**Kick-off: pallet delivery cart and its station**

Plants that feed assembly from racking want full pallets brought to the line without a fork truck among the pickers. We will build a driverless, line-following cart with a roller conveyor deck, and the roller station that it docks with. One system is one cart and one station. Plan for 50 systems a year.

**Load**
- One EUR pallet to EN 13698-1 (1,200 x 800 x 144 mm, outer bottom boards 100 mm wide on 700 mm centres) with three 195 mm collars; 1,000 kg in all.
- A fork truck sets it on the cart from above.
- At the station it must leave the cart with nobody's help. It comes to rest with its front lower edge at most 100 mm above the floor, where people pick from it.

**Cart**
- At most 1.1 m wide over everything, for the rack aisles.
- At least 0.7 m/s loaded, on dry, level indoor concrete.
- Two hours of driving on a charge. One person changes the battery without tools.
- A dead cart can be pushed away by hand.
- The floor line brings its front end to the station up to 8 mm to either side, and the cart up to 2 degrees askew. The handover must work throughout that range.

**Station**
- At most 3 m long.
- No electricity or compressed air: customers move stations when a line changes.

**Safety**
- People walk in the same aisles. Design to ISO 3691-4, with an emergency stop in reach on each of the four sides.

**Cost**
- Works cost of 22,000 euros a system, of which at most 4,000 for the station, as many sites will add stations later.

Processes and suppliers are open.

The designer's answer:

**A tonne that has to leave by itself**

The station has no power, so either the cart drives the pallet off or gravity does. Motorised deck rollers would need drives and their controls on the cart, and the station would still need a slope to take the pallet on from there. Gravity needs no drives, so the cost aim settles it. I give the deck a fall of 2 degrees to the front. That pulls with 9,810 x sin 2° = 342 N, and raises the rear roller 42 mm above the front one.

The pallet rides short side leading, as 1,200 mm across would break the 1.1 m width limit. Two lanes carry the outer bottom boards. Each is a 200 mm wide channel of 4 mm steel with 18 rollers of 50 mm at 70 mm pitch. The outer wall stands 7 mm above the rollers and leaves the pallet 22 mm a side. On the station's upper lanes this grows to 44 mm, so a pallet from a skewed cart still finds its way in.

At the deck's 2 degrees, a station that brings the pallet down to 100 mm would be about 6 m long. To stay well within 3 m I give the upper lanes 5.7 degrees and the ramps 6.5. The pallet then drops about 0.22 m in all, which unchecked gives √(2 x 9.81 x 0.22) = 2.1 m/s and over 2 kJ at the end. Two bought centrifugal brake rollers, 80 mm across and 3 mm proud of their rows, are there to hold it to about 0.3 m/s. That leaves ½ x 1,000 x 0.3² = 45 J for two rubber blocks at the toe, which I estimate can take about 115 J. Speed and blocks must be tried with a full pallet.

**Letting go only at the dock**

Electric latches on the cart could open in the aisle through a fault. Instead, each lane ends in a spring-loaded 6 mm stop plate with a wedge on its front. In docking, a fixed 30 mm roller in the station's nose runs up the wedge's 25 degree slope and presses the plate down. The pallet is free after 20 mm; a square dock gives 27.

The stops are 652 mm apart, so at 2 degrees one side lags by 652 x sin 2° = 23 mm. A 48 mm flat behind the slope absorbs most of this, and the lagging plate still goes down about 25 mm. Strike plates 60 mm wide meet 40 mm rubber buffers, which allows 10 mm sideways.

Two springs lift each plate, with 0.96 N/mm and 63 mm of preload each: 120 N a stop. The plates slide on acetal pads, so the leaning pallet doesn't jam them. I estimate 350 N to push both down. The motors have 2 x 43/0.075 - 236 = 910 N beyond rolling drag.

Three rollers in each deck lane have a one-way clutch and stand 0.4 mm proud. They keep the pallet against the front stops when the cart brakes in reverse. The price is that the deck can't be loaded by rolling a pallet on from the front.

**Grip without lifting the casters**

The cart weighs about 205 kg. Moving 1,205 kg at 0.3 m/s² against 2% drag takes 361 + 236 = 597 N, or 22 N m on each of two 150 mm wheels. A 500 W, 48 V servo motor of 1.6 N m with a 30:1 right-angle gearbox at 90% gives 43 N m, and 100 rpm makes 0.79 m/s.

Two fixed drive wheels between four casters would lose contact over a dip in the floor. Carrying the load on them would need far heavier arms and bearings. So four 125 mm casters carry the load, and each drive wheel hangs on a sprung arm. The spring gives 11.4 N/mm x 38 mm = 430 N at a lever of 275 to 160 mm: 740 N at the wheel, or about 840 N with the arm's own weight. Both wheels together stay under the empty cart's 2,010 N, so its casters stay down on a level floor.

The arm's pivot is 50 mm above the floor and 160 mm ahead of the wheel, so floor force changes the wheel load by only 50/160 of itself. In the worse direction at a friction of 0.6, a wheel still holds 840 x 0.6/1.19 = 425 N, against the 300 N needed. Braking forwards gives (850 + 236)/1,205 = 0.9 m/s², a stop in 0.34 m.

The axle runs in two 6005 bearings 27 mm apart, with the wheel 44 mm outboard. The outer one sees 840 x 71/27 = 2,200 N, good for about 20,000 hours at full speed. The gearbox carries torque and its motor, but little of the wheel's load.

A front caster takes about 2,900 N, and an estimated 5,100 N for a moment as the pallet leaves; it is rated 750 kg. Its 10 mm plate is welded to uprights that bolt to the webs of three beams, as a 2 mm flange would bend.

**Frame and making**

Both frames use one kit: 70 mm channels of 2 mm steel, tapped corner cubes, and a hole every 70 mm. The cart's frame is 1,260 x 840 mm with its underside at 176 mm. At 50 systems a year a set of forming rolls has too few beams to pay for it, so the beams, lanes, plates and cases are laser-cut and bent. This asks for constant thickness and open channels that a press brake can reach. The ramp's tall inner wall is therefore a separate piece, welded on. The arms are milled from aluminium, as they hold bearing seats, bushes and the gearbox pilot in one piece. Axles and pins are turned.

The rollers, casters, motors, scanners and controls are bought. Two safety scanners sit at opposite corners, and a stop button on each side. A safety controller cuts the motors through two contactors. The station also has a marker post, and a free-hanging counterweighted lever that works nothing.

**Leads, assembly and service**

The drives, controllers and computer sit in one closed case under the deck. Outside leads plug into its lid, where a deck hatch gives access to them and to the fuses. Most of those from the cart's ends pass the inner beams through 32 mm grommeted holes. The battery slides out to the rear under the end beam, once the rubber skirt is folded up and an index plunger pulled.

The station's frame is bolted first, then its feet, lanes, ramps and rollers. On the cart, the frame takes the caster mounts, casters and control case, then the bench-built drive modules from below on two M10 bolts each, then the deck and lanes. Most rollers lift out by hand on sprung spindles.

**Check against the brief**

The model that follows lacks the stronger rollers and the raised stop buttons asked for below, and both must be in before release.

- Payload 1,000 kg: not met with the load off centre, otherwise to be tested. The casters and carrying rollers are rated for it, the rollers narrowly and only with the load centred: as the pallet rocks over the station's first pair, each sees 4,905 N against 5,000 N. A load 50 mm off centre puts 9,810 x 400/700 = 5,606 N on one, or on one of the deck's front pair if the station sits a little low. So both pairs must become stronger, dearer rollers, sized for the worst loading. So must the deck's one-way rollers, as they stand proud at the same rating, and the ramps' last pair: at rest the pallet bears on it and a brake roller, which puts 9,810 x 596/1,037 x 400/700 = 3,220 N on one, and more under a tall load, against 3,000 N. How far off centre a load may lie is still to be settled with the buyer: one wholly over one lane would put all 9,810 N on a single roller. A brake roller stands proud and can take the whole 9,810 N, a rating that its supplier must still confirm.
- Loading by fork truck: the pallet goes in with 22 mm to spare a side and 97 mm lengthwise, but not from the rear, where the tablet stand is in the way. The blow on the rollers is to be tested.
- Leaves unaided: to be tested. The deck's 3.5% fall must beat the rollers' drag.
- Front edge at rest: met, about 50 mm of the 100 allowed.
- Width: met, about 990 mm over the side stop buttons, under 1.1 m.
- Speed: met, 0.79 m/s against 0.7.
- Two hours: to be tested. 960 Wh against about 330 W (236 N x 0.79 m/s at 75%, plus 80 W for controls and brakes) suggests nearly three.
- Battery change without tools: met, as one person pulls the plunger and slides out 7.5 kg.
- Pushing a dead cart: hand levers free the brakes; the effort, at least 236 N loaded, is to be tested.
- 8 mm and 2 degrees: by geometry both stops open and the pallet enters between the station's walls. Whether the walls then turn a skewed pallet straight is to be tested.
- Station length: met, 2.56 m of 3 m. It needs no power or air: met.
- A stop on each side: not met, as one must stoop: they sit about 0.22 m above the floor. They must go up to a standing person's hand, on posts clear of the pallet and the fork truck and within the 1.1 m. Where these can stand is still to be worked out: it depends on the side from which the truck loads, and the front one must leave the pallet's way to the station free. ISO 3691-4 as a whole: to be assessed, with the pallet's run towards people at the station.
- Cost: not costed; the 22,000 euros and the station's 4,000 must be checked against quotes before release. Gravity rollers, a passive station and untooled sheet metal serve it.

Weak spots still open: grip doesn't grow with the load. Where the floor dips 11 mm under a drive wheel, the wheel's load falls to about 470 N, enough for the full 0.3 m/s² forwards but not in reverse, where the drives must be set to start more gently. With both wheels in such a dip, and no help from drag, braking forwards gives only (2 x 470 x 0.6/1.19)/1,205 = 0.39 m/s², a stop in about 0.8 m. The scanners' fields must be set for that plus the run before the brakes bite, and tried with a loaded cart. The battery tray clears the floor by only 22 mm, so the buyer must name any sills on the way. The station must be shimmed to the docked, loaded cart, or the rear casters can lift. How far off it may sit is to be worked out. Customers move stations, so the manual has it shimmed anew after every move, before a pallet is handed over. As docking frees the pallet, the manual has it lashed to the cart for this until the cart has backed off. I budgeted 310 kg for cart and station, and the pieces add up to about 350, so 40 kg must come out or the budget be redrawn.

design.py (build123d, millimetres) builds the pieces and their assembly, and ends with product, the parts list, where each made piece names the folder of its shop programs. Its other words: bodies: what moves as one, the first standing still; joins: how the copies of a body hold; joints: a tree, each at 0 in the pose drawn; stops: copies that meet at the end of a range; couples: gears, screws, belts and cables; followers: pushed along until they touch; springs: their two ends; cables: drawn only; order: each copy with the way it comes from, and how far; show: about six seconds of the product at work; carries: the load of its use; yearly: how many are made in a year; spec: the ratings, loads, sizes and flows of such a product; drives: what moves each axis; tools: tool points with their payload. Part 1 of 4:

FILE: design.py
"""Pallet conveyor eQart: a line-following cart with two gravity roller lanes, and the roller station that it docks with."""

from collections import Counter, defaultdict
from contextlib import contextmanager
from itertools import product as pairs
from math import cos, degrees, radians, sin, tan

from build123d import *


# ---------------------------------------------------------------- the kit
GRID = 70
HALF = GRID / 2
KIT_PATTERN = list(pairs((-23, 23), (-23, 23)))  # four M6 holes round each M10 hole
CLEAR = {3: 3.4, 4: 4.5, 5: 5.5, 6: 6.6, 10: 11, 12: 13}
SINK = {4: 9.1, 6: 13.5}
BEAM_T = 2
PLATE_T = 3
EDGE_BREAK = 0.3  # on cut pieces that aren't tumbled; large blanks are brushed before bending
CORNER_LEG = 2 * GRID
TUBE_D, TUBE_WALL = 30, 2
FLANGE, BASE_T = 63, 6
ANGLE_T = 5
CUBE_T, CUBE_R, CUBE_LID, CUBE_HOLE = 6, 8, 64, TUBE_D + 0.5
CLINCH = {6: (8.7, 0.9, 11, 4), 10: (14, 2.2, 17.4, 7.5)}  # self-clinching nuts: shank and its length, body and its height

# ---------------------------------------------------------------- rollers and lanes
LANE_W, LANE_T = 200, 4
ROLLER_D, ROLLER_L, ROLLER_PITCH, SEAL_D = 50, 186, 70, 38
SPINDLE_D, SPINDLE_L, SPINDLE_CHAMFER = 10, LANE_W + 4, 0.8
TIE_SPINDLE_D, TIE_THREAD = 17, 18  # tapped at both ends
HOUSING_L, HOUSING_STEP, HOUSING_R = 8, 1.5, 4  # the bearing housing's rim, where it stands out of the tube
# The deck's tie rollers have a one-way clutch, and are a little thicker, so that they carry much of the pallet and keep it from rolling back
BACKSTOP_D = 50.8
ROW_HOLES = (10.5, 13)  # small and large in turn, four to a roller
INNER_RISE = 15  # top of the inner wall above the spindles
BRAKE_D, BRAKE_PROUD, BRAKE_PLATE_T = 80, 3, 8  # it stands proud of the row, so that a pallet bears on it
BRAKE_DROP = (BRAKE_D - ROLLER_D) / 2 - BRAKE_PROUD
BRAKE_BOLTS, BRAKE_SPARE_HOLE = ((-48, -35), (48, -35)), (0, -44)  # along and square to the row of spindles


class Row:
    """A row of spindles: the first at (y, z), the others one pitch apart toward -y, falling by slope.

    One place may take the brake roller, one a heavy roller that the pallet rocks over, and some a roller that ties the walls together."""

    def __init__(self, x, ends, floor, y, z, slope, count, rise, brake=None, crest=None, ties=()):
        self.x, self.ends, self.floor, self.y, self.z = x, ends, floor, y, z
        self.slope, self.count, self.rise, self.brake, self.crest, self.ties = slope, count, rise, brake, crest, ties
        self.high = self.height(ends[1]) + rise + 10

    def at(self, step, along=0, up=0):
        run, a = along - step * ROLLER_PITCH, radians(self.slope)
        return self.y + run * cos(a) - up * sin(a), self.z + run * sin(a) + up * cos(a)

    def height(self, y):
        return self.z + (y - self.y) * tan(radians(self.slope))


# ---------------------------------------------------------------- the station; its nose is at y = 0
STATION_X, STATION_Y, STATION_MID = 6 * GRID, 6.5 * GRID, -700  # cube centres about the frame's middle
STATION_Z = 77
FOOT_T, FOOT_PLATE = 6, 90
NOSE_L, NOSE_Z, NOSE_SETBACK = 215, (186, 203), 20  # the inner wall ends short of the cart's stop
# The first roller lies in the line of the docked cart's deck. The pallet is on it long before its middle passes the front casters, so the cart stays level.
UPPER = Row(x=348, ends=(-1190, 0), floor=STATION_Z + GRID, y=-90, z=283.5, slope=5.7, count=16, rise=45, brake=8, crest=0, ties=(6, 10))
# The ramp's first roller lies in the upper row's line, so a pallet is on the second brake roller long before it leaves the first.
RAMP_Y = -1245
RAMP = Row(x=385, ends=(-2556, -1195), floor=FOOT_T, y=RAMP_Y, z=UPPER.height(RAMP_Y), slope=6.5, count=17, rise=38, brake=1)
UPPER_BOLTS = ((280, -245), (280, -1155), (420, -385), (420, -1015))
TIE_SCREWS = ((-25, -70), (25, -70))  # from the middle of a front foot, under a roller that lifts out by hand
# M10 floor anchors go through the ramps' open toes, and through their ties. They belong to the site and aren't drawn
ANCHOR_AT = (0, -70)
TOE_H, TOE_T, TOE_STEP = 66, 8, 40
TOE_BUFFER, TOE_BUFFER_X = (110, 40, TOE_H - LANE_T), 350  # meets a pallet whose tail is still on the brake roller
PAD, PAD_Y, PAD_HOLE_Y = (LANE_W, 90), (-2505, -1900, -1330), 25
CAM_AT, CAM_D, CAM_SEAL_D = (-32, 281), 30, 22  # a ball-bearing roller, which presses the wedge of a pallet stop down
DOCK_BUFFER, DOCK_BUFFER_AT, DOCK_STUD = (40, 30), (28, 238), 28  # inside the nose, from the lane's middle; 15 clear of the wedge
DOCK_T, DOCK_Z, DOCK_SHELF, DOCK_TAB = 5, 207, (-130, -63), (8, 78)
TRIP_AT, TRIP_ANGLE, LEVER_L, WEIGHTS = (-62, 254), 23, 138, 15
TRIP_TUBE_L, STUB_D, STUB_L, STUB_COLLAR = 206, 20, 27, 3.5
TRIP_SEAT = (26.4, 21)  # bored for the bush
POST_Y, POST_Z, POST_L, POST_WALL = -2457, HALF, 878, 3
POST_BOLT_Y = -2525

# ---------------------------------------------------------------- the cart, about its middle on the floor
CART_Y = 1150
CART_X, CART_L = 5.5 * GRID, 8.5 * GRID  # cube centres
SIDE, END = CART_X + HALF, CART_L + HALF
UNDER = 176
MID, TOP = UNDER + HALF, UNDER + GRID
DECK_T = 2
CROSS_Y = 4.5 * GRID
LEAD_HOLE_X, LEAD_HOLE = 2.5 * GRID, 32  # lets an angled plug through an inner beam
HATCH, HATCH_COVER, HATCH_SCREWS = (280, 470), (290, 544), list(pairs((-GRID, GRID), (-262, 262)))  # over the plugs and fuses
SENSOR_AT, SENSOR_HOLE, SENSOR_DEPTH = (-HALF, -7.5 * GRID), 12.3, 32  # looks up at the pallet's middle runner
DECK = Row(x=326, ends=(4 - END, END), floor=TOP + DECK_T, y=586, z=330.5, slope=2, count=18, rise=32, crest=17, ties=(3, 8, 13))
DECK_BOLTS = ((385, -525), (385, 525), (315, -CROSS_Y), (315, CROSS_Y))
REAR_BOLTS = ((585, 274), (612, 274))
REAR_STOP_Z, REAR_PLAY = (256, 392), 0.2
PAYLOAD = 1000

# pallet stops, about the middle of a lane
STOP_BRACKET_T, STOP_BRACKET_Z, STOP_TAB_Z = 6, (194, 282), 252
STOP_FACE = -END - PLATE_T - STOP_BRACKET_T  # front of the bracket, whose back lies on the frame's corner plate
STOP_TAB_SCREWS = ((-580, 266), (-554, 266))
STOP_BOLT_X, STOP_BOLT_Z = 76, (208, 270)
STOP_SPARE_HOLES = ((87, 222), (87, 237), (87, 268), (98, 203), (98, 216), (98, 230))
STOP_HEAD_HOLE = 20  # clears the heads of the corner plate's screws
STOP_T, STOP_W, STOP_BODY, STOP_TAIL, STOP_PLAY = 6, 94, 72, 50, 0.3
STOP_BACK = -END - 33
STOP_MID = STOP_BACK - STOP_T / 2
GUIDE_T, GUIDE_W, GUIDE_FRONT, KEEPER_T = 5, 128, -END - 53, 4
STOP_TOP, GUIDE_Z, EAR_Z, KEEPER_Z = 332, 294, 284, 190
STOP_TRAVEL = 34  # the pallet is free after 20; docking takes 27
CHEEK_T, CHEEK_X, CHEEK_Z = 4, 60, (222, 258)
STRIKE, STRIKE_T = (60, 44), 5  # takes the whole dock buffer with the cart 10 off its line
STRIKE_X = UPPER.x + DOCK_BUFFER_AT[0] - DECK.x
# The plate slides on acetal pads, which straddle the edges of both slots and lie in notches there; it never rubs on the steel
GLIDE_WEB, GLIDE_NOTCH, GLIDE_LIP, GLIDE_PLAY = 2.5, 1.5, (3, 2), 0.15  # the lips: long and thick
GUIDE_PAD_L, KEEPER_PAD_L = 22, 44
GUIDE_PAD_X = [s * (STOP_W / 2 + STOP_PLAY - GLIDE_PLAY - GUIDE_PAD_L / 2) for s in (-1, 1)]
STOP_SPRING_X, PRONG_W, PRONG_HOLE = 46, 7, 10.5
STOP_SPRING = dict(wire=1.6, outer=15, active_coils=28, free_length=157, fitted_length=EAR_Z - KEEPER_Z)
WEDGE_L, WEDGE_W, WEDGE_Z, WEDGE_ANGLE, WEDGE_TIP_R = 115, 30, (253, 293), 25, 10
WEDGE_FLAT = 48
WEDGE_SCREWS, WEDGE_GAP = (263, 283), WEDGE_W + 12
DOCKED = 668  # the cart's middle when its strike plates meet the dock buffers
DOCK_SEAT = DOCKED + GUIDE_FRONT - STRIKE_T - DOCK_BUFFER[1]

# casters
CASTER_AT, CASTER_HOLES = (285, 430), list(pairs((-40, 40), (-52.5, 52.5)))
CASTER_D, CASTER_TRAIL, CASTER_PLATE_T = 125, 40, 10
CASTER_H, CASTER_TOP_T = UNDER - CASTER_PLATE_T, 7
CASTER_PLATE_W, CASTER_PLATE_Y = 116, (-92, 70)  # about the swivel
# A caster's plate, rib and beam angle are one MIG weldment. It is bolted to the webs of three beams, all round the swivel; no flange carries it.
INNER_WEB, SIDE_WEB = CROSS_Y + HALF, SIDE - BEAM_T
ANGLE_SIDE_BOLTS, ANGLE_INNER_BOLTS, RIB_BOLT = (CROSS_Y + GRID, CROSS_Y + 2 * GRID), (CART_X - GRID, CART_X - 2 * GRID), CART_X - GRID
ANGLE_LEGS, ANGLE_H = (194, 127), 54
RIB_X, RIB_TAB, RIB_END_H, RIB_TAPER = 293, 40, 44, (505, 555)

# drive module of the right side; the left one is its mirror image, so both arms trail
WHEEL_D, WHEEL_W, WHEEL_X, HUB_D = 150, 50, 370, 110
AXLE_Z = WHEEL_D / 2
CAP_D, CAP_T, HUB_RECESS = 62, 4, 9
ARM_X = (290, 335)
ARM_W = ARM_X[1] - ARM_X[0]
PIVOT_Y, PIVOT_DROP, SPRING_Y, SWING = -160, 25, 115, 4  # a low pivot, so that pull and braking change the wheel's load little
PIVOT_Z = AXLE_Z - PIVOT_DROP
ARM_HUB_R, ARM_EYE_R, ARM_TAIL, ARM_TAIL_H = 45, 24, 138, 20
BEARING = (25, 47, 12)  # 6005
BEARING_SEAT, JOURNAL = BEARING[1] - 0.02, BEARING[0] + 0.01  # N7 and k5
PILOT_D, PILOT_H, SHOULDER_D, SHOULDER_T = 56, 3, 41, 3
COLLAR_X = ARM_X[1] - SHOULDER_T
PIN_D, PIN_HEAD_D, BUSH_D, BUSH_L, BUSH_FLANGE = 20, 28, 26, 20, (32, 3)
DRIVE_T, DRIVE_X = 6, (280.5, 406)
DRIVE_Y, DRIVE_LIP, LUG_R = 145, 38, 27
LUG_X, LUG_HOLE = ARM_X[1] + BUSH_FLANGE[1] + 2, PIN_HEAD_D + 0.25
DRIVE_BOLTS, DRIVE_HOLE = (-105, 105), 10.3  # close holes set the wheel's toe
GEAR_X, GEAR_END, GEAR_BORE, RATIO = 228, 180, 20, 30
GEAR_SCREWS = list(pairs((-26.5, 26.5), (-26.5, 26.5)))
MOTOR_Y, MOTOR_SCREWS = -95, list(pairs((-31.8, 31.8), (-31.8, 31.8)))  # 80 mm servo frame
MOTOR_PILOT, MOTOR_SHAFT, MOTOR_KEY = 70, 19, 6
MOTOR_NM, MOTOR_RPM = 1.6, 3000
RELEASE_Z, RELEASE_L, RELEASE_SWING = -118, 118, 12  # the brake's hand lever, behind a side skirt
RELEASE_ROD, RELEASE_SWITCH_X, RELEASE_LEAD_Z = 7, 45, -88  # the switch that reports the lever, on the motor
WHEEL_KEY, GEAR_KEY = (8, 7, 28, 4, 33), (6, 6, 50, 3.5, -102)  # DIN 6885: wide, high, long, deep, place
# 840 N on each wheel: both together stay under the empty cart's weight, or its casters would lift.
DRIVE_SPRING = dict(wire=4.5, outer=40, active_coils=8, free_length=113, fitted_length=UNDER - DRIVE_T - AXLE_Z - ARM_TAIL_H)
BUFFER_D, BUFFER_BORE, DROOP_H, ROD_NUT_H = 25, 9.92, 8, 11.4
ROD_WASHER = (10.5, 20, 2)  # ISO 7089 M10, between each buffer and its nut
BUMP_TOP = UNDER - DRIVE_T - ROD_NUT_H - ROD_WASHER[2]


def tail_height(up, swing, y):
    """Where a face of the arm's tail, this far above the axle, crosses y when the arm has swung."""
    return PIVOT_Z + (PIVOT_DROP + up) / cos(radians(swing)) + (y - PIVOT_Y) * tan(radians(swing))


BUMP_H = round(BUMP_TOP - tail_height(ARM_TAIL_H, SWING, SPRING_Y + BUFFER_D / 2) - 0.05, 1)
DROOP_Z = round(tail_height(0, -SWING, SPRING_Y + BUFFER_D / 2), 1) - DROOP_H

# corner lights, about a corner cube whose outer faces look to +x and -y
LIGHT_OUT, LIGHT_IN, LIGHT_END, LIGHT_R = 77, 27, 160, 40
LIGHT_Z, LIGHT_T, BAND_T = 107, 4, 10
GASKET_T, GASKET_GAP = 4, 2.75  # the foam, free and squeezed
SLEEVE_D, SLEEVE_L = 8, BAND_T + 2 * GASKET_GAP  # the screws draw up on sleeves
SLEEVE_HOLE = SLEEVE_D + 0.5
LIGHT_TOP = LIGHT_Z + 2 * LIGHT_T + SLEEVE_L
LIGHT_SCREWS = ((-110, -39), (33, -33), (39, 110))
TRAY_SCREWS = ((-60, -39), (39, 60))
BOARD_SCREWS = ((-114, -61), (61, 128))
LIGHT_PLUG, LIGHT_LEAD = (-100, -61), (-132, -61)  # the lead comes in from below, under the scanner's plane
# A scanner's plane lies midway between its light's top and the tail of a docked pallet stop
SCANNER_AT, SCANNER_Z, SCANNER_SCREWS = (-14, 14), 75, ((-28, -28), (28, 28))
UPRIGHT_Y, UPRIGHT_W, UPRIGHT_BOLT = SCANNER_AT[1] + 4, 40, 2 * GRID  # behind the scanner's axis, outside its 270 degrees
BOARD_T = 1.6

# skirts
SKIRT_T, SKIRT_Z, STRIP_T, SIDE_STRIP_T, STRIP_H = 3, 8, 4, 6, 20
SIDE_SKIRT_Y, SIDE_SKIRT, SIDE_SKIRT_TOP = 3 * GRID, (-125, 150), UNDER - 12
SIDE_SKIRT_X = CART_X + SCANNER_AT[0] - PLATE_T - 1  # inboard of the scanners
SIDE_SKIRT_SCREWS = ((-100, 140), (100, 140))
END_SKIRT_W, END_SKIRT_Y = 450, -END + GRID + PLATE_T
END_SKIRT_SCREWS = ((-190, 155), (0, 155), (190, 155))
END_BOLT_X = 175
END_BRACKET_BOLTS = ((-END_BOLT_X, END_BOLT_X), (GRID - END_BOLT_X, END_BOLT_X))  # front and rear; the switch box covers one hole of the rear beam

# stop buttons
BUTTON_X, BUTTON_SLANT, BUTTON_REACH, BUTTON_DROP, BUTTON_UP, BUTTON_T = 105, 55, 68, 24, 37, 2
BUTTON_HOLE = 22.3  # IEC 60947-5-1 panel hole

# tablet stand
STAND_X, STAND_RISE, STAND_SLANT, STAND_ANGLE, STAND_ARM, STAND_R = HALF, 510, 240, 45, 150, 60
STAND_PLATE = (90, 60)  # behind the beam's web
TABLET, TABLET_X, TABLET_OUT, TABLET_DROP = (250, 175, 8), -105, 52, 15
CLAMP_LUG, CLAMP_SCREWS = 10, ((-10, -29), (10, -29))  # of the tablet's holder

# key switch and charging inlet, side by side in the lid of a closed box on the rear beam; places are from the middle of its back
BOX, BOX_X, BOX_WALL, BOX_LID = (160, 80, 80), 195, 3, 15  # wide, high and deep
BOX_LID_SCREWS, BOX_POST_D, BOX_THREAD = list(pairs((-73, 73), (-33, 33))), 11, 12
BOX_BOLTS = [(k * GRID + x - BOX_X, z) for k, (x, z) in ((2.5, KIT_PATTERN[1]), (3.5, KIT_PATTERN[0]), (3.5, KIT_PATTERN[1]))]
BOX_LEADS, BOX_LEAD_D = [(k * GRID - BOX_X, 0) for k in (2.5, 3.5)], 6
BOX_DEVICES, SWITCH_DEPTH, INLET_DEPTH = ((-HALF, 0), (HALF, 0)), 32, 24

# control module
CASE_X, CASE_Y, CASE_Z, CASE_T, CASE_LIP = 150, 230, 63, 1.5, 22
LID_Z = UNDER - PLATE_T
LID_GASKET_T, LID_GASKET_W, LID_GAP = 6, 8, 4  # the foam, free and wide; the screws draw up on spacers as long as the gap
CASE_TOP, CASE_END_LIP = LID_Z - LID_GAP, 12
CASE_FLOOR = CASE_Z + CASE_T
CASE_SCREWS = list(pairs((-165, 165), (-180, 180)))
LID_BOLTS = list(pairs((-105, 105), (-CROSS_Y, CROSS_Y)))
UNITS = {  # size, and the places on the floor of the case
    "Servo drive": ((76, 130, 35), ((100, -70), (-100, 70))),
    "Safety controller": ((90, 110, 50), ((-95, -130),)),
    "Vision computer": ((80, 80, 35), ((10, -170),)),
    "Converter": ((60, 110, 35), ((-10, 150),)),
    "Contactor": ((44, 56, 50), ((56, 100), (112, 100))),
}
FUSE_SIZE, FUSE_AT, FUSE_NECK = (90, 36, 35), (0, 90), (56, 20, 12)  # under the deck's hatch; its terminals reach through the lid, inside its seal
BOARD_SIZE, BOARD_AT, STANDOFF_H = (100, 120), (0, -5), 10
BOARD_HOLES = list(pairs((-45, 45), (-55, 55)))
BOARD_PLUGS = {"J1": (20, 47), "J2": (38, -32), "J3": (38, 28), "J4": (-38, 28), "J5": (-38, -32), "J6": (0, -50)}
READER_AT, READER_SCREWS = (0, -102), ((-30, 0), (30, 0))
CAMERA_Z, CAMERA_SCREWS = 140, ((-13, 12), (13, 12))
ANTENNA_AT, ANTENNA_SCREWS = (-85, 100), ((-22, 0), (22, 0))  # outside the rear wall
# Angled plugs: the socket's place, and the heading of its lead.
SOCKETS = {"end button": (35, -205, -90), "scanner": (80, -205, -90), "front light": (125, -205, -90), "side button": (125, 35, 0), "rear light": (125, 205, 90)}  # of each half
FEEDBACK_SOCKET, RELEASE_SOCKET, MOTOR_SOCKET = (125, -170, 0), (125, -90, 0), (105, MOTOR_Y - 35, 0)  # of the right drive
TABLET_SOCKET, KEY_SOCKET, CHARGE_SOCKET = (15, 205, 90), (52, 205, 90), (88, 205, 90)
SENSOR_SOCKET, BATTERY_SOCKET = (-80, -205, -90), (60, 150, 0)
SIGNAL_SOCKETS = [*((s * x, s * y, turn + 90 - 90 * s) for s in (1, -1) for x, y, turn in SOCKETS.values()), SENSOR_SOCKET,
                  *((s * x, y, 90 - 90 * s) for s in (1, -1) for x, y, _ in (FEEDBACK_SOCKET, RELEASE_SOCKET))]
POWER_SOCKETS = [MOTOR_SOCKET, (-MOTOR_SOCKET[0], MOTOR_SOCKET[1], 180), BATTERY_SOCKET]
PLUGS, SOCKET_DEPTH = {12: (15, 32), 20: (26, 80)}, 10  # thread: the plug's diameter and reach
WEB_HOLES = ((35,), (-STAND_X, 35))  # in the front and the rear inner beam, for leads that end on screw terminals

# battery
BATTERY, BATTERY_Z = (268, 170, 110), 25
TRAY_X, TRAY_Y = 135, (365, 545)
TRAY_BOLTS = list(pairs((-175, 175), (385, 525)))
BRIDGE_Y, BRIDGE_Z, BRIDGE_SCREWS = (395, 522), BATTERY_Z + BATTERY[2] + 1.5, ((-12, 156), (12, 156))
PLUNGER_AT, TRAY_FRONT = (520, 80), TRAY_Y[0] - 2 * PLATE_T
CONNECTOR_AT, CONNECTOR_NOSE, CONNECTOR_SCREWS = (60, 70), (30, 16, 26), ((-24, 0), (24, 0))  # the battery plugs in as it slides home

# the load: EUR pallet, EN 13698-1, and its collars
PALLET, PALLET_BOARD, PALLET_BLOCK = (800, 1200, 144), 22, 78
COLLAR_H, COLLAR_T, COLLARS, KNUCKLES = 195, 20, 3, 6

X, Y, Z = Vector(1, 0, 0), Vector(0, 1, 0), Vector(0, 0, 1)
CUT = Mode.SUBTRACT


# ================================================================ features
# Each is a sketch square to an axis, extruded from lo to hi. A point gives the other two coordinates, in the order x, y, z.
def plane(axis, at):
    return {"X": Plane.YZ.offset(at), "Y": Plane.XZ.offset(-at), "Z": Plane.XY.offset(at)}[axis]


def raise_sketch(sketch, axis, lo, hi, mode):
    extrude(sketch, amount=hi - lo, dir={"X": X, "Y": Y, "Z": Z}[axis], mode=mode)


def prism(axis, lo, hi, corners, mode=Mode.ADD):
    """An outline of corners (u, v) or (u, v, radius)."""
    with BuildSketch(plane(axis, lo)) as outline:
        Polygon(*(c[:2] for c in corners), align=None)
        for c in corners:
            if len(c) > 2 and c[2]:
                fillet(outline.vertices().sort_by_distance(c[:2])[0], c[2])
    raise_sketch(outline.sketch, axis, lo, hi, mode)


def oblong(u0, u1, v0, v1, r=0):
    return [(u0, v0, r), (u1, v0, r), (u1, v1, r), (u0, v1, r)]


def centred(w, h, r=0):
    return oblong(-w / 2, w / 2, -h / 2, h / 2, r)


def symmetric(half):
    """The whole outline from its right half."""
    return half + [(-c[0], *c[1:]) for c in reversed(half)]


def block(x, y, z, mode=Mode.ADD):
    prism("Z", *sorted(z), oblong(*sorted(x), *sorted(y)), mode)


def rounds(axis, lo, hi, d, points=((0, 0),), mode=Mode.ADD):
    with BuildSketch(plane(axis, lo)) as circles:
        with Locations(*points):
            Circle(d / 2)
    raise_sketch(circles.sketch, axis, lo, hi, mode)


def holes(axis, lo, hi, d, points=((0, 0),)):
    rounds(axis, lo, hi, d, points, CUT)


def fold(axis, lo, hi, line, t, mode=Mode.ADD):
    """Bent sheet: line runs along one face, the metal lies to its left, and the inside radius is t."""
    near = [Vector(*p) for p in line]
    ways = [(b - a).normalized() for a, b in zip(near, near[1:])]
    left = [Vector(-w.Y, w.X) for w in ways]
    far = [p + (a + b) * (t / (1 + a.dot(b))) for p, a, b in zip(near, left[:1] + left, left + left[-1:])]
    turns = [0, *(1 if a.cross(b).Z > 0 else -1 for a, b in zip(ways, ways[1:])), 0]
    radius = {0: 0, 1: 2 * t, -1: t}
    prism(axis, lo, hi, [(p.X, p.Y, radius[k]) for p, k in zip(near, turns)] + [(p.X, p.Y, radius[-k]) for p, k in zip(far, turns)][::-1], mode)


def break_edges(piece, t, edge):
    """Chamfers the outline and the holes of a sheet piece on both faces. An edge of 0 leaves them as the laser cuts them."""
    if edge:
        skin = [f for f in piece.faces() if 2 * f.area > t * f.outer_wire().length]
        rims = Counter(e for f in skin for e in f.edges())
        chamfer([e for e, faces in rims.items() if faces == 1], edge)


def turned(profile, mode=Mode.ADD):
    """A half section of (radius, z) or (radius, z, fillet), revolved about z."""
    with BuildSketch(Plane.XZ) as section:
        Polygon(*(c[:2] for c in profile), align=None)
        for c in profile:
            if len(c) > 2:
                fillet(section.vertices().sort_by_distance(c[:2])[0], c[2])
    revolve(section.sketch, Axis.Z, mode=mode)


def hexagon(lo, hi, flats, mode=Mode.ADD):
    with BuildSketch(Plane.XY.offset(lo)) as outline:
        RegularPolygon(flats / 2, 6, major_radius=False)
    raise_sketch(outline.sketch, "Z", lo, hi, mode)


def tap_hole(z, way, d, pitch, thread):
    """A blind tapped hole on the z axis, with the tap drill's run-on and point."""
    core, deep = (d - pitch) / 2, thread + 3 * pitch
    turned([(r, z + way * h) for r, h in ((0, 0), (d / 2, 0), (d / 2, thread), (core, thread), (core, deep), (0, deep + core * tan(radians(20))))], CUT)


def sunk_holes(points, out, d, depth):
    """For ISO 10642 screws."""
    with Locations(*(Plane(p, z_dir=out) for p in points)):
        CounterSinkHole(CLEAR[d] / 2, SINK[d] / 2, depth, 90)


def level(points, z):
    return [(x, y, z) for x, y in points]


def upright(x, points):
    return [(x, y, z) for y, z in points]


def across(y, points):
    return [(x, y, z) for x, z in points]


def shifted(points, by):
    return [(u + by[0], v + by[1]) for u, v in points]


def grid_line(count):
    return [(k - (count - 1) / 2) * GRID for k in range(count)]


# ================================================================ kit pieces
def kit_beam(steps, edge, button_hole=False):
    """Channel along x, open toward +y."""
    with BuildPart() as beam:
        half, centres = (steps * GRID - 1) / 2, [(x, 0) for x in grid_line(steps)]
        fold("X", -half, half, [(HALF, HALF), (-HALF, HALF), (-HALF, -HALF), (HALF, -HALF)], BEAM_T)
        small = [p for c in centres for p in shifted(KIT_PATTERN, c)]
        holes("Y", -HALF, -HALF + BEAM_T, CLEAR[10], centres + [(0, 0)] * button_hole)
        holes("Y", -HALF, -HALF + BEAM_T, CLEAR[6], small)
        holes("Z", -HALF, HALF, CLEAR[10], centres)
        holes("Z", -HALF, HALF, CLEAR[6], small)
        break_edges(beam, BEAM_T, edge)
    return beam.part


def make_cart_side_beam(edge=EDGE_BREAK):
    return kit_beam(16, edge, button_hole=True)


def make_cart_cross_beam(edge=EDGE_BREAK):
    return kit_beam(10, edge)


def make_cart_inner_beam(edge=EDGE_BREAK):
    with BuildPart() as beam:
        add(make_cart_cross_beam(edge))
        holes("Y", -HALF, 0, LEAD_HOLE, [(-LEAD_HOLE_X, 0), (LEAD_HOLE_X, 0)])
    return beam.part


def make_station_side_beam(edge=EDGE_BREAK):
    return kit_beam(12, edge)


def make_station_cross_beam(edge=EDGE_BREAK):
    return kit_beam(11, edge)


def make_cube():
    # Box section with a lid welded on at -y. The open side, +y, lets the nuts in
    bore = GRID - 2 * CUBE_T
    with BuildPart() as cube:
        prism("Y", CUBE_T - HALF, HALF, centred(GRID, GRID, CUBE_R))
        prism("Y", -HALF, HALF, centred(bore, bore, CUBE_R - CUBE_T), CUT)
        holes("X", -HALF, HALF, CUBE_HOLE)
        holes("Z", 0, HALF, CUBE_HOLE)
        holes("Z", -HALF, 0, CLEAR[10])
        for axis in "XZ":
            holes(axis, -HALF, HALF, 6, KIT_PATTERN)
    return cube.part


def make_cube_lid():
    """Smaller than the cube, so that its MIG weld lies below the faces."""
    with BuildPart() as lid:
        prism("Y", -HALF, CUBE_T - HALF, centred(CUBE_LID, CUBE_LID, 5))
        holes("Y", -HALF, 0, CLEAR[10])
        holes("Y", -HALF, 0, 6, KIT_PATTERN)
    return lid.part


def make_corner_plate():
    far = CORNER_LEG - HALF
    with BuildPart() as plate:
        fold("Z", -HALF, HALF, [(HALF, far), (HALF, -HALF), (-far, -HALF)], PLATE_T)
        fillet(plate.edges().filter_by(Axis.X).group_by(Axis.Y)[-1] + plate.edges().filter_by(Axis.Y).group_by(Axis.X)[0], 3)
        holes("X", HALF, HALF + PLATE_T, CLEAR[10], [(0, 0), (HALF, 0), (GRID, 0)])
        holes("Y", -HALF - PLATE_T, -HALF, CLEAR[10], [(0, 0), (-HALF, 0), (-GRID, 0)])
    return plate.part


def make_flange(t=PLATE_T):
    """Welded to the ends of kit tubes; a stack of them is the trip lever's counterweight."""
    with BuildPart() as flange:
        prism("Z", 0, t, centred(FLANGE, FLANGE, 5))
        holes("Z", 0, t, TUBE_D + 0.3)
        holes("Z", 0, t, CLEAR[6], KIT_PATTERN)
    return flange.part


def make_base_flange():
    """The thicker flange at the foot of the post, and of the tablet stand."""
    return make_flange(BASE_T)


def tube(d, wall, length):
    with BuildPart() as piece:
        rounds("Z", 0, length, d)
        holes("Z", 0, length, d - 2 * wall)
    return piece.part


def make_foot_tube():
    return tube(TUBE_D, TUBE_WALL, STATION_Z - FOOT_T)


def make_post_tube():
    return tube(TUBE_D, POST_WALL, POST_L)


def make_trip_tube():
    with BuildPart() as piece:
        rounds("Z", 0, TRIP_TUBE_L, TUBE_D)
        holes("Z", 0, TRIP_TUBE_L, TUBE_D - 2 * TUBE_WALL)
        holes("Z", TRIP_TUBE_L - TRIP_SEAT[1], TRIP_TUBE_L, TRIP_SEAT[0])
    return piece.part


def make_lever_tube():
    return tube(TUBE_D, TUBE_WALL, LEVER_L)


def make_stay_tube():
    return tube(TUBE_D, TUBE_WALL, UNDER - LIGHT_Z + LIGHT_T)


# ================================================================ lanes and rollers
def lane_wall(row, lo, hi, inner):
    """Slopes a wall's top and cuts its row of holes. An inner wall is notched for the brake roller, an outer one takes its bolts."""
    (y0, y1), rise = row.ends, INNER_RISE if inner else row.rise
    z0, z1 = row.height(y0) + rise, row.height(y1) + rise
    prism("X", lo, hi, [(y0 - 5, z0 - 10), (y0, z0 - 10), (y0, z0, 3), (y1, z1, 3), (y1, z1 - 10), (y1 + 5, z1 - 10), (y1 + 5, row.high), (y0 - 5, row.high)], CUT)
    quarters = [k for k in range(-1, 4 * row.count - 1) if row.at(k / 4)[0] > y0 + 20]
    if inner and row.brake:
        reach = BRAKE_D / 2 + 4
        notch = [(-reach, 30, 0), (-reach, -BRAKE_DROP - reach, 30), (reach, -BRAKE_DROP - reach, 30), (reach, 30, 0)]
        prism("X", lo, hi, [(*row.at(row.brake, u, v), r) for u, v, r in notch], CUT)
        quarters = [k for k in quarters if abs(k - 4 * row.brake) > 3]
    elif row.brake:
        holes("X", lo, hi, CLEAR[12], [row.at(row.brake, u, v) for u, v in (*BRAKE_BOLTS, BRAKE_SPARE_HOLE)])
    for odd, d in enumerate(ROW_HOLES):
        holes("X", lo, hi, d, [row.at(k / 4) for k in quarters if k % 2 == odd])


def lane_channel(row):
    """The channel of a right lane, about its middle."""
    w = LANE_W / 2
    fold("Y", *row.ends, [(-w, row.high), (-w, row.floor), (w, row.floor), (w, row.high)], LANE_T)
    lane_wall(row, -w, 0, inner=True)
    lane_wall(row, 0, w, inner=False)


def make_right_upper_lane(edge=EDGE_BREAK):
    with BuildPart() as lane:
        lane_channel(UPPER)
        for lo, front in ((-LANE_W, -NOSE_SETBACK), (0, 0)):
            prism("X", lo, lo + LANE_W, [(-NOSE_L, 0), (-NOSE_L, NOSE_Z[0], 15), (front, NOSE_Z[1], 12), (front, UPPER.high), (5, UPPER.high), (5, 0)], CUT)
        holes("X", -LANE_W, LANE_W, 10.5, [CAM_AT])
        holes("X", -LANE_W, LANE_W, CLEAR[10], [TRIP_AT])  # the outer wall's lets the driver in
        holes("Z", UPPER.floor, UPPER.floor + LANE_T, CLEAR[10], shifted(UPPER_BOLTS, (-UPPER.x, 0)))
        break_edges(lane, LANE_T, edge)
    return lane.part


def make_right_ramp(edge=EDGE_BREAK, post=False):
    with BuildPart() as ramp:
        fold("Y", *RAMP.ends, [(LANE_T - LANE_W / 2, RAMP.floor), (LANE_W / 2, RAMP.floor), (LANE_W / 2, RAMP.high)], LANE_T)
        lane_wall(RAMP, 0, LANE_W / 2, inner=False)
        for d, points in ((CLEAR[6], TIE_SCREWS), (CLEAR[10], [ANCHOR_AT])):
            holes("Z", RAMP.floor, RAMP.floor + LANE_T, d, shifted(points, (STATION_X - RAMP.x, STATION_MID - STATION_Y)))
        holes("Z", RAMP.floor, RAMP.floor + LANE_T, CLEAR[10], [(0, PAD_Y[0] + PAD_HOLE_Y)])
        if post:
            holes("X", 0, LANE_W, CLEAR[10], [(POST_BOLT_Y, POST_Z)])
        break_edges(ramp, LANE_T, edge)
    return ramp.part


def make_ramp_wall(edge=EDGE_BREAK):
    with BuildPart() as wall:
        # Too tall for a second bend under the brake's ram, the ramp's inner wall is MIG welded on
        block((-LANE_T / 2, LANE_T / 2), RAMP.ends, (RAMP.floor, RAMP.high))
        lane_wall(RAMP, -LANE_T, LANE_T, inner=True)
        break_edges(wall, LANE_T, edge)
    return wall.part


def make_right_deck_lane(edge=EDGE_BREAK):
    with BuildPart() as lane:
        lane_channel(DECK)
        break_edges(lane, LANE_T, edge)
        holes("Z", DECK.floor, DECK.floor + LANE_T, CLEAR[10], shifted(DECK_BOLTS, (-DECK.x, 0)))
        holes("X", -LANE_W, LANE_W, CLEAR[10], REAR_BOLTS)
        holes("X", -LANE_W, LANE_W, CLEAR[10], STOP_TAB_SCREWS)
    return lane.part


def make_left_upper_lane(edge=EDGE_BREAK):
    return mirror(make_right_upper_lane(edge), Plane.YZ)


def make_left_ramp(edge=EDGE_BREAK):
    return mirror(make_right_ramp(edge, post=True), Plane.YZ)


def make_left_deck_lane(edge=EDGE_BREAK):
    return mirror(make_right_deck_lane(edge), Plane.YZ)


def make_toe_plate():
    w = LANE_W / 2
    with BuildPart() as plate:
        prism("Y", -TOE_T / 2, TOE_T / 2, [(-w, 0), (w, 0, 2 * LANE_T), (w, TOE_H, 3), (LANE_T - w, TOE_H, 3), (LANE_T - w, TOE_STEP + LANE_T), (-w, TOE_STEP)])
    return plate.part


def make_toe_buffer():
    """Stands on the ramp's floor against the toe plate, and takes the whole end of the pallet's bottom board."""
    w, t, h = TOE_BUFFER
    with BuildPart() as buffer:
        block((-w / 2, w / 2), (0, t), (-h, 0))
    return buffer.part


def make_ramp_pad():
    with BuildPart() as pad:
        prism("Z", 0, FOOT_T, centred(*PAD, 4))
        holes("Z", 0, FOOT_T, CLEAR[10], [(0, PAD_HOLE_Y)])
    return pad.part


def make_roller_tube(wall=1.5, d=ROLLER_D):
    """The turning part of a bought roller: tube and bearing housings."""
    r, h, rim = d / 2, ROLLER_L / 2, d / 2 - HOUSING_STEP
    half = [(r, h - HOUSING_L - 1), (rim, h - HOUSING_L), (rim, h, HOUSING_R), (SEAL_D / 2 + 0.2, h), (r - wall, h - 16)]
    with BuildPart() as roller:
        turned(half + [(u, -v, *blend) for u, v, *blend in reversed(half)])
    return roller.part


def make_roller_core():
    """The standing part of a bought roller: its seals. The bearings and the spring between them stay undrawn."""
    h = LANE_W / 2 - LANE_T - 0.5
    half = [(SPINDLE_D / 2, h), (SEAL_D / 2, ROLLER_L / 2 + 0.5)]
    with BuildPart() as core:
        turned(half + [(u, -v) for u, v in reversed(half)])
    return core.part


def make_tie_spindle(seal=SEAL_D):
    """The standing part of a roller whose spindle is tapped, and is screwed to both walls."""
    h = LANE_W / 2 - LANE_T
    half = [(0, h - TIE_THREAD), (5, h - TIE_THREAD), (5, h), (TIE_SPINDLE_D / 2, h), (seal / 2, ROLLER_L / 2 + 0.5)]
    with BuildPart() as spindle:
        turned(half + [(u, -v) for u, v in reversed(half)])
    return spindle.part


def make_roller_spindle():
    """Comes captive in its roller. A spring centres it, and a thumb pushes it in to fit or lift out the roller."""
    with BuildPart() as spindle:
        rounds("Z", -SPINDLE_L / 2, SPINDLE_L / 2, SPINDLE_D)
        chamfer(spindle.edges().filter_by(GeomType.CIRCLE), SPINDLE_CHAMFER)
    return spindle.part


def brake_span(row):
    """Half the distance between the outer walls."""
    return row.x + LANE_W / 2 - LANE_T


def brake_tube(row):
    """The turning part of a bought brake roller; its gear and shoes are inside."""
    r, h = BRAKE_D / 2, brake_span(row) - 30
    half = [(r, h - 12), (r - 1, h - 12), (r - 1, h - 2), (r - 3, h), (34.5, h), (34.5, h - 3), (10.2, h - 3), (10.2, h - 30), (r - 3, h - 30)]
    with BuildPart() as roller:
        turned(half + [(u, -v) for u, v in reversed(half)])
    return roller.part


def brake_spindle(row):
    end, h = brake_span(row) - 0.5, brake_span(row) - 30
    half = [(0, end), (9.5, end), (10, end - 0.5), (10, h + 5), (34, h + 1), (34, h - 2.6), (10, h - 2.6)]
    with BuildPart() as spindle:
        turned(half + [(u, -v) for u, v in reversed(half)])
        for s, side in pairs((-1, 1), (-1, 1)):
            block((-10, 10), (side * 8.5, side * 11), (s * end, s * (end - BRAKE_PLATE_T)), CUT)
    return spindle.part


def make_brake_plate():
    # Holds the flats of a brake roller's spindle
    with BuildPart() as plate:
        prism("X", -BRAKE_PLATE_T / 2, BRAKE_PLATE_T / 2, symmetric([(62, -50, 4), (62, -29, 4), (18, 8, 4)]))
        prism("X", -BRAKE_PLATE_T, BRAKE_PLATE_T, oblong(-8.65, 8.65, -BRAKE_DROP - 10, -BRAKE_DROP + 10.3, 2), CUT)
        holes("X", -BRAKE_PLATE_T, BRAKE_PLATE_T, CLEAR[12], BRAKE_BOLTS)
    return plate.part


def make_cam_roller():
    """The turning part of a bought roller on a tapped spindle."""
    with BuildPart() as roller:
        rounds("Z", -ROLLER_L / 2, ROLLER_L / 2, CAM_D)
        chamfer(roller.edges().filter_by(GeomType.CIRCLE), 1)
        holes("Z", -ROLLER_L / 2, ROLLER_L / 2, CAM_SEAL_D + 0.4)
    return roller.part


def make_right_dock_bracket():
    # MIG welded between the walls of the nose, under the wedge's way; its tab carries the dock buffer
    w, (x, z) = LANE_W / 2 - LANE_T, DOCK_BUFFER_AT
    with BuildPart() as bracket:
        block((-w, w), DOCK_SHELF, (DOCK_Z, DOCK_Z + DOCK_T))
        fold("X", *DOCK_TAB, [(DOCK_SHELF[0], DOCK_Z), (DOCK_SEAT, DOCK_Z), (DOCK_SEAT, z + DOCK_BUFFER[0] / 2)], DOCK_T)
        holes("Y", DOCK_SEAT - DOCK_T, DOCK_SEAT, CLEAR[10], [(x, z)])
    return bracket.part


def make_left_dock_bracket():
    return mirror(make_right_dock_bracket(), Plane.YZ)


def make_dock_buffer():
    d, length = DOCK_BUFFER
    with BuildPart() as buffer:
        rounds("Z", 0, length, d)
        shank(10, DOCK_STUD)
    return buffer.part


# ================================================================ feet, trip lever and post
def make_foot_plate():
    with BuildPart() as plate:
        prism("Z", 0, FOOT_T, centred(FOOT_PLATE, FOOT_PLATE, 8))
        sunk_holes(level(KIT_PATTERN, 0), -Z, 6, FOOT_T)
    return plate.part


def make_ramp_tie():
    # A front foot's plate, which runs on under the ramp
    with BuildPart() as plate:
        prism("Z", 0, FOOT_T, oblong(-FOOT_PLATE / 2, FOOT_PLATE / 2, TIE_SCREWS[0][1] - 17, FOOT_PLATE / 2, 8))
        sunk_holes(level(KIT_PATTERN, 0), -Z, 6, FOOT_T)
        holes("Z", 0, FOOT_T, 6, TIE_SCREWS)
        holes("Z", 0, FOOT_T, CLEAR[10], [ANCHOR_AT])
    return plate.part


TRIP_BUSH = [(15, 0), (15, 3), (TRIP_SEAT[0] / 2 + 0.045, 3), (TRIP_SEAT[0] / 2 + 0.045, 22), (12.75, 23)]
TRIP_BORE = STUB_D + 0.2
TRIP_STUB = [(13.5, 0), (14, 0.5), (14, STUB_COLLAR), (STUB_D / 2, STUB_COLLAR), (STUB_D / 2, STUB_L - 1), (STUB_D / 2 - 1, STUB_L)]
END_THREAD = 16


def make_trip_bush():
    with BuildPart() as bush:
        turned([(0, 0), *TRIP_BUSH, (0, TRIP_BUSH[-1][1])])
        holes("Z", 0, TRIP_BUSH[-1][1], TRIP_BORE)
    return bush.part


def make_trip_stub():
    with BuildPart() as stub:
        turned([(0, 0), *TRIP_STUB, (0, STUB_L)])
        tap_hole(0, 1, 10, 1.5, END_THREAD)
    return stub.part


def make_tube_plug(bore=0):
    with BuildPart() as plug:
        turned([(bore / 2, 6), (12, 6), (15, 4), (15, 0), (13.04, 0), (13.04, -14), (10.5, -14), (10.5, 2), (bore / 2, 2)])
    return plug.part


def make_post_bracket():
    """About the post's cube: one leg on its front, one on the ramp's wall."""
    wall = HALF + PLATE_T
    with BuildPart() as bracket:
        fold("Z", -HALF, HALF, [(wall, RAMP.ends[0] - POST_Y), (wall, -HALF), (-HALF, -HALF)], PLATE_T)
        holes("Y", -wall, -HALF, CLEAR[6], [(0, 0), *KIT_PATTERN])
        holes("X", HALF, wall, CLEAR[10], [(POST_BOLT_Y - POST_Y, 0)])
        holes("X", HALF, wall, CLEAR[4], shifted(KIT_PATTERN, (POST_BOLT_Y - POST_Y, 0)))
    return bracket.part


def make_post_head():
    back, up = HALF + 6, HALF + 6
    with BuildPart() as head:
        fold("X", -HALF, HALF, [(-HALF, 0), (back, 0), (back, up + HALF)], PLATE_T)
        fillet(head.edges().filter_by(Axis.Y).group_by(Axis.Z)[-1], 6)
        fillet(head.edges().filter_by(Axis.Z).group_by(Axis.Y)[0], 6)
        holes("Z", 0, PLATE_T, CLEAR[6], KIT_PATTERN)
        holes("Z", 0, PLATE_T, CLEAR[10])
        holes("Y", 0, back, CLEAR[6], shifted(KIT_PATTERN, (0, up)))
        holes("Y", 0, back, CLEAR[10], [(0, up)])
    return head.part


# ================================================================ cart frame
DECK_GRID, HATCH_GRID = list(pairs(grid_line(12), grid_line(18))), list(pairs(grid_line(4), grid_line(8)))


def make_deck_plate(edge=EDGE_BREAK):
    large = [(SENSOR_HOLE if p == SENSOR_AT else CLEAR[10], p) for p in DECK_GRID if p not in HATCH_GRID]
    small = [(CLEAR[6], p) for c in pairs((-175, 175), grid_line(18)) for p in shifted(KIT_PATTERN, c)]
    sheet = Face(RectangleRounded(2 * SIDE, 2 * END, 3).wire(), [Wire.make_circle(d / 2, Plane(origin=p)) for d, p in large + small])
    with BuildPart() as deck:
        extrude(sheet, amount=DECK_T)
        prism("Z", 0, DECK_T, centred(*HATCH, 10), CUT)
        break_edges(deck, DECK_T, edge)
        holes("Z", 0, DECK_T, CLINCH[6][0], HATCH_SCREWS)  # a clinch nut needs a sharp edge
    return deck.part


def make_hatch_cover(edge=EDGE_BREAK):
    # Unpierced, so that nothing drips from the load onto the control module
    with BuildPart() as cover:
        prism("Z", 0, DECK_T, centred(*HATCH_COVER, 6))
        holes("Z", 0, DECK_T, CLEAR[6], HATCH_SCREWS)
        break_edges(cover, DECK_T, edge)
    return cover.part


def make_pallet_sensor():
    with BuildPart() as sensor:
        hexagon(0, 4, 17)
        rounds("Z", -SENSOR_DEPTH, 5, 12)
    return sensor.part


def make_sensor_nut():
    with BuildPart() as nut:
        hexagon(0, 4, 17)
        holes("Z", 0, 4, 12)
    return nut.part


def make_beam_angle():
    # Joins an inner beam to the inside of a side beam, about the corner of their webs. Its long leg reaches down to the caster's plate
    long, short = ANGLE_LEGS
    with BuildPart() as angle:
        fold("Z", -ANGLE_H / 2, ANGLE_H / 2, [(-long, 0), (0, 0), (0, short)], ANGLE_T)
        prism("Y", 0, ANGLE_T, [(-long, -HALF), (-GRID - 8, -HALF), (-GRID, -ANGLE_H / 2), (-GRID, ANGLE_H / 2), (-GRID - 8, HALF), (-long, HALF)])
        holes("X", -ANGLE_T, 0, CLEAR[10], [(y - INNER_WEB, 0) for y in ANGLE_SIDE_BOLTS])
        holes("Y", 0, ANGLE_T, CLEAR[10], [(x - SIDE_WEB, 0) for x in ANGLE_INNER_BOLTS])
    return angle.part

def make_caster_rib():
    # Stands on the caster's plate, over the swivel, and spans from the beam angle to the end beam's web
    root, web, (full, slim), h = INNER_WEB + ANGLE_T, END - BEAM_T, RIB_TAPER, RIB_END_H / 2
    with BuildPart() as rib:
        fold("Z", -h, h, [(RIB_X + RIB_TAB, web), (RIB_X, web), (RIB_X, root)], ANGLE_T)
        prism("X", RIB_X, RIB_X + ANGLE_T, [(root, -HALF), (full, -HALF), (slim, -h), (slim, h), (full, HALF), (root, HALF)])
        holes("Y", web - ANGLE_T, web, CLEAR[10], [(RIB_BOLT, 0)])
    return rib.part


def make_drive_anchor():
    # Lies in a side beam and takes the drive module's bolts, about the beam's middle
    inside = HALF - BEAM_T
    with BuildPart() as anchor:
        fold("Y", -125, 125, [(-20, -inside), (inside, -inside), (inside, 18)], ANGLE_T)
        holes("X", 0, inside, CLEAR[10], [(y, 0) for y in (0, HALF, *DRIVE_BOLTS)])
        holes("Z", -inside, 0, CLINCH[10][0], [(0, y) for y in DRIVE_BOLTS])
    return anchor.part


def make_caster_plate():
    # About the swivel; its inner end lies under the inner beam's web
    with BuildPart() as plate:
        prism("Z", -CASTER_PLATE_T / 2, CASTER_PLATE_T / 2, oblong(-CASTER_PLATE_W / 2, CASTER_PLATE_W / 2, *CASTER_PLATE_Y, 8))
        holes("Z", -CASTER_PLATE_T, CASTER_PLATE_T, 10, CASTER_HOLES)
    return plate.part


def make_caster_top():
    with BuildPart() as top:
        prism("Z", CASTER_H - CASTER_TOP_T, CASTER_H, centred(110, 135, 12))
        rounds("Z", CASTER_H - 10, CASTER_H - CASTER_TOP_T, 76)
        turned([(0, CASTER_H - 10), (12, CASTER_H - 10), (12, CASTER_H - 22), (20, CASTER_H - 22), (20, CASTER_H - 27), (0, CASTER_H - 27)])
        holes("Z", 0, CASTER_H, CLEAR[10], CASTER_HOLES)
    return top.part


def make_caster_fork():
    axle, crown = (CASTER_TRAIL, CASTER_D / 2), (CASTER_H - 21.8, CASTER_H - 10.2)
    with BuildPart() as fork:
        rounds("Z", *crown, 86)
        for lo in (-32, 27):
            prism("X", lo, lo + 5, [(-26, crown[0] + 2), (26, crown[0] + 2), (axle[0] + 20, axle[1] + 10, 20), (axle[0] + 14, axle[1] - 20, 12), (axle[0] - 18, axle[1] - 16, 12)])
        rounds("X", -32, 32, 20, [axle])
        rounds("X", -39, 39, 16, [axle])
        holes("Z", *crown, 24.3)
    return fork.part


def make_caster_wheel():
    """The tread is crowned, so that it swivels easily under load."""
    r = CASTER_D / 2
    half = [(10.1, 26.7), (22, 26.7), (24, 14), (r - 16, 14), (r - 14, 25), (r - 5, 25), (r - 1.5, 17), (r, 8)]
    with BuildPart() as wheel:
        turned(half + [(u, -v) for u, v in reversed(half)])
    return wheel.part


# ================================================================ drive module
def make_drive_plate(edge=EDGE_BREAK):
    """Its inner edge is bent down, as a rib and as the inner lug of the arm's pivot."""
    (x0, x1), lip, foot, front = DRIVE_X, UNDER - DRIVE_LIP, PIVOT_Z - LUG_R, PIVOT_Y - LUG_R
    with BuildPart() as plate:
        fold("Y", front - DRIVE_T, DRIVE_Y, [(x1, UNDER), (x0, UNDER), (x0, foot)], DRIVE_T)
        prism("X", x0, x1, [(PIVOT_Y + LUG_R, foot), (PIVOT_Y + 3 * LUG_R, lip, 10), (DRIVE_Y, lip), (DRIVE_Y, foot)], CUT)
        fillet(plate.edges().filter_by(Axis.X).group_by(Axis.Z)[0], 15)
        block((LUG_X + 3 * DRIVE_T, x1), (front - DRIVE_T, -DRIVE_Y), (lip, UNDER), CUT)
        break_edges(plate, DRIVE_T, edge)
        holes("X", x0, x0 + DRIVE_T, CLEAR[10], [(PIVOT_Y, PIVOT_Z)])
        holes("Z", lip, UNDER, CLEAR[10], [(sum(ARM_X) / 2, SPRING_Y)])
        holes("Z", lip, UNDER, DRIVE_HOLE, [(CART_X, y) for y in DRIVE_BOLTS])
    return plate.part


def make_left_drive_plate(edge=EDGE_BREAK):
    return mirror(make_drive_plate(edge), Plane.YZ)


def make_pivot_lug():
    """About the pivot; MIG welded under the drive plate."""
    top = UNDER - DRIVE_T - PIVOT_Z
    with BuildPart() as lug:
        prism("X", -DRIVE_T / 2, DRIVE_T / 2, symmetric([(LUG_R, -LUG_R, 15), (LUG_R, top)]))
        holes("X", -DRIVE_T, DRIVE_T, LUG_HOLE)
    return lug.part


ARM_OUTLINE = [(PIVOT_Y - ARM_EYE_R, -ARM_HUB_R, 20), (38, -ARM_HUB_R, 25), (72, 0, 15), (ARM_TAIL, 0, 4), (ARM_TAIL, ARM_TAIL_H, 4),
               (58, ARM_TAIL_H, 15), (38, ARM_HUB_R, 20), (-38, ARM_HUB_R, 30), (PIVOT_Y - ARM_EYE_R, -8, 20)]
ARM_WINDOW = [(-130, -30, 11), (-48, -30, 11), (-48, 24, 11), (-130, -6, 11)]
ROD_HOLE, ROD_RUN = 18, 3  # drawn out to the rear, as the tail moves forward on the bolt while it presses the bump buffer


def make_swing_arm():
    """Along z from its inner face; x runs toward the tail and y is up."""
    with BuildPart() as arm:
        prism("Z", 0, ARM_W, ARM_OUTLINE)
        prism("Z", 0, ARM_W, ARM_WINDOW, CUT)
        holes("Z", 0, ARM_W, SHOULDER_D)
        holes("Z", 0, PILOT_H, PILOT_D)
        holes("Z", 0, ARM_W - SHOULDER_T, BEARING_SEAT)
        holes("Z", 0, ARM_W, BUSH_D, [(PIVOT_Y, -PIVOT_DROP)])
        mouths = [e for e in arm.edges().filter_by(GeomType.CIRCLE) if e.is_closed and e.arc_center.Z in (0, ARM_W)]
        mouths += [e for e in arm.edges().filter_by(GeomType.CIRCLE) if abs(2 * e.radius - BEARING_SEAT) < 0.01 and e.arc_center.Z == PILOT_H]
        chamfer(mouths, 0.5)
        holes("Z", 0, ARM_W, CLEAR[6], GEAR_SCREWS)
        with BuildSketch(plane("Y", ARM_TAIL_H)):
            with Locations((SPRING_Y + ROD_RUN / 2, ARM_W / 2)):
                SlotCenterToCenter(ROD_RUN, ROD_HOLE)
        extrude(amount=ARM_TAIL_H, mode=CUT)
    return arm.part


def make_left_swing_arm():
    return mirror(make_swing_arm(), Plane.XZ)


COLLAR_D = 31  # bears on the inner ring only
AXLE_ENDS = (GEAR_END + 1 - COLLAR_X, WHEEL_X + WHEEL_W / 2 - HUB_RECESS - 1 - COLLAR_X)
AXLE_STEP, AXLE_COLLAR = ARM_X[0] + PILOT_H + 0.5 - COLLAR_X, WHEEL_X - WHEEL_W / 2 - COLLAR_X
AXLE = [(9, AXLE_ENDS[0]), (9.98, AXLE_ENDS[0] + 1), (9.98, AXLE_STEP), (12, AXLE_STEP), (JOURNAL / 2, AXLE_STEP + 1), (JOURNAL / 2, 0), (COLLAR_D / 2, 0),
        (COLLAR_D / 2, AXLE_COLLAR), (12.48, AXLE_COLLAR), (12.48, AXLE_ENDS[1] - 1), (11.5, AXLE_ENDS[1])]
AXLE_THREAD = 20
KEY_SEATS = ((WHEEL_KEY, BEARING[0] / 2), (GEAR_KEY, GEAR_BORE / 2))


def make_wheel_axle():
    """Along z from the collar's inner face."""
    with BuildPart() as axle:
        turned([(0, AXLE_ENDS[0]), *AXLE, (0, AXLE_ENDS[1])])
        tap_hole(AXLE_ENDS[0], 1, 10, 1.5, AXLE_THREAD)
        tap_hole(AXLE_ENDS[1], -1, 10, 1.5, AXLE_THREAD)
        for (wide, _, long, deep, at), r in KEY_SEATS:
            with BuildSketch(Plane.YZ.offset(r - deep)):
                with Locations((0, at)):
                    SlotOverall(long, wide, rotation=90)
            extrude(amount=deep + 1, mode=CUT)
    return axle.part


def make_key(size):
    wide, high, long = size[:3]
    with BuildPart() as key:
        with BuildSketch(Plane.YZ):
            SlotOverall(long, wide, rotation=90)
        extrude(amount=high)
    return key.part


HUB_KEYWAY = BEARING[0] / 2 + 3.3  # DIN 6885


def make_wheel_hub():
    """Its rim is knurled, and grips the tyre's band."""
    bore, r, floor, recess = BEARING[0] / 2, HUB_D / 2, WHEEL_W - HUB_RECESS, CAP_D / 2 + 1
    with BuildPart() as hub:
        turned([(bore + 0.5, 0), (r - 1, 0), (r, 1), (r, WHEEL_W - 1), (r - 1, WHEEL_W),
                (recess + EDGE_BREAK, WHEEL_W), (recess, WHEEL_W - EDGE_BREAK), (recess, floor), (bore, floor), (bore, 0.5)])
        block((0, HUB_KEYWAY), (-WHEEL_KEY[0] / 2, WHEEL_KEY[0] / 2), (0, floor), CUT)
    return hub.part


def make_tyre():
    with BuildPart() as tyre:
        rounds("Z", 0, WHEEL_W, WHEEL_D)
        fillet(tyre.edges().filter_by(GeomType.CIRCLE), 6)
        holes("Z", 0, WHEEL_W, HUB_D - 0.08)
    return tyre.part


def washer(d):
    with BuildPart() as disc:
        rounds("Z", 0, CAP_T, d)
        holes("Z", 0, CAP_T, CLEAR[10])
    return disc.part


def make_hub_cap():
    return washer(CAP_D)


def make_axle_washer():
    return washer(30)


SPACER_L = ARM_W - PILOT_H - SHOULDER_T - 2 * BEARING[2]
AXLE_SPACER, HOUSING_SPACER = (BEARING[0] + 0.2, COLLAR_D), (SHOULDER_D, BEARING[1] - 0.2)  # bore and outside
HOUSING_SPACER_L = SPACER_L - 0.1  # so that the bearings aren't preloaded


def make_axle_spacer():
    return make_ring(*AXLE_SPACER, SPACER_L)


def make_housing_spacer():
    return make_ring(*HOUSING_SPACER, HOUSING_SPACER_L)


PIN_L, PIN_STEP = LUG_X - DRIVE_X[0] + 8, ARM_W + 2 * BUSH_FLANGE[1] + 1
PIVOT_PIN = [(PIN_D / 2 - 1, 0), (PIN_D / 2 - 0.05, 1), (PIN_D / 2 - 0.05, PIN_STEP), (PIN_HEAD_D / 2, PIN_STEP), (PIN_HEAD_D / 2, PIN_L - 1), (PIN_HEAD_D / 2 - 1, PIN_L)]
PIVOT_BUSH = [(BUSH_FLANGE[0] / 2, 0), (BUSH_FLANGE[0] / 2, BUSH_FLANGE[1]), (BUSH_D / 2 + 0.025, BUSH_FLANGE[1]), (BUSH_D / 2 + 0.025, BUSH_L - 1), (BUSH_D / 2 - 0.4, BUSH_L)]


def make_pivot_pin():
    with BuildPart() as pin:
        turned([(0, 0), *PIVOT_PIN, (0, PIN_L)])
        tap_hole(0, 1, 10, 1.5, AXLE_THREAD)
    return pin.part


def make_pivot_bush():
    with BuildPart() as bush:
        turned([(0, 0), *PIVOT_BUSH, (0, BUSH_L)])
        holes("Z", 0, BUSH_L, PIN_D)
    return bush.part


def make_drive_spring():
    return tube(DRIVE_SPRING["outer"], DRIVE_SPRING["wire"], DRIVE_SPRING["fitted_length"])
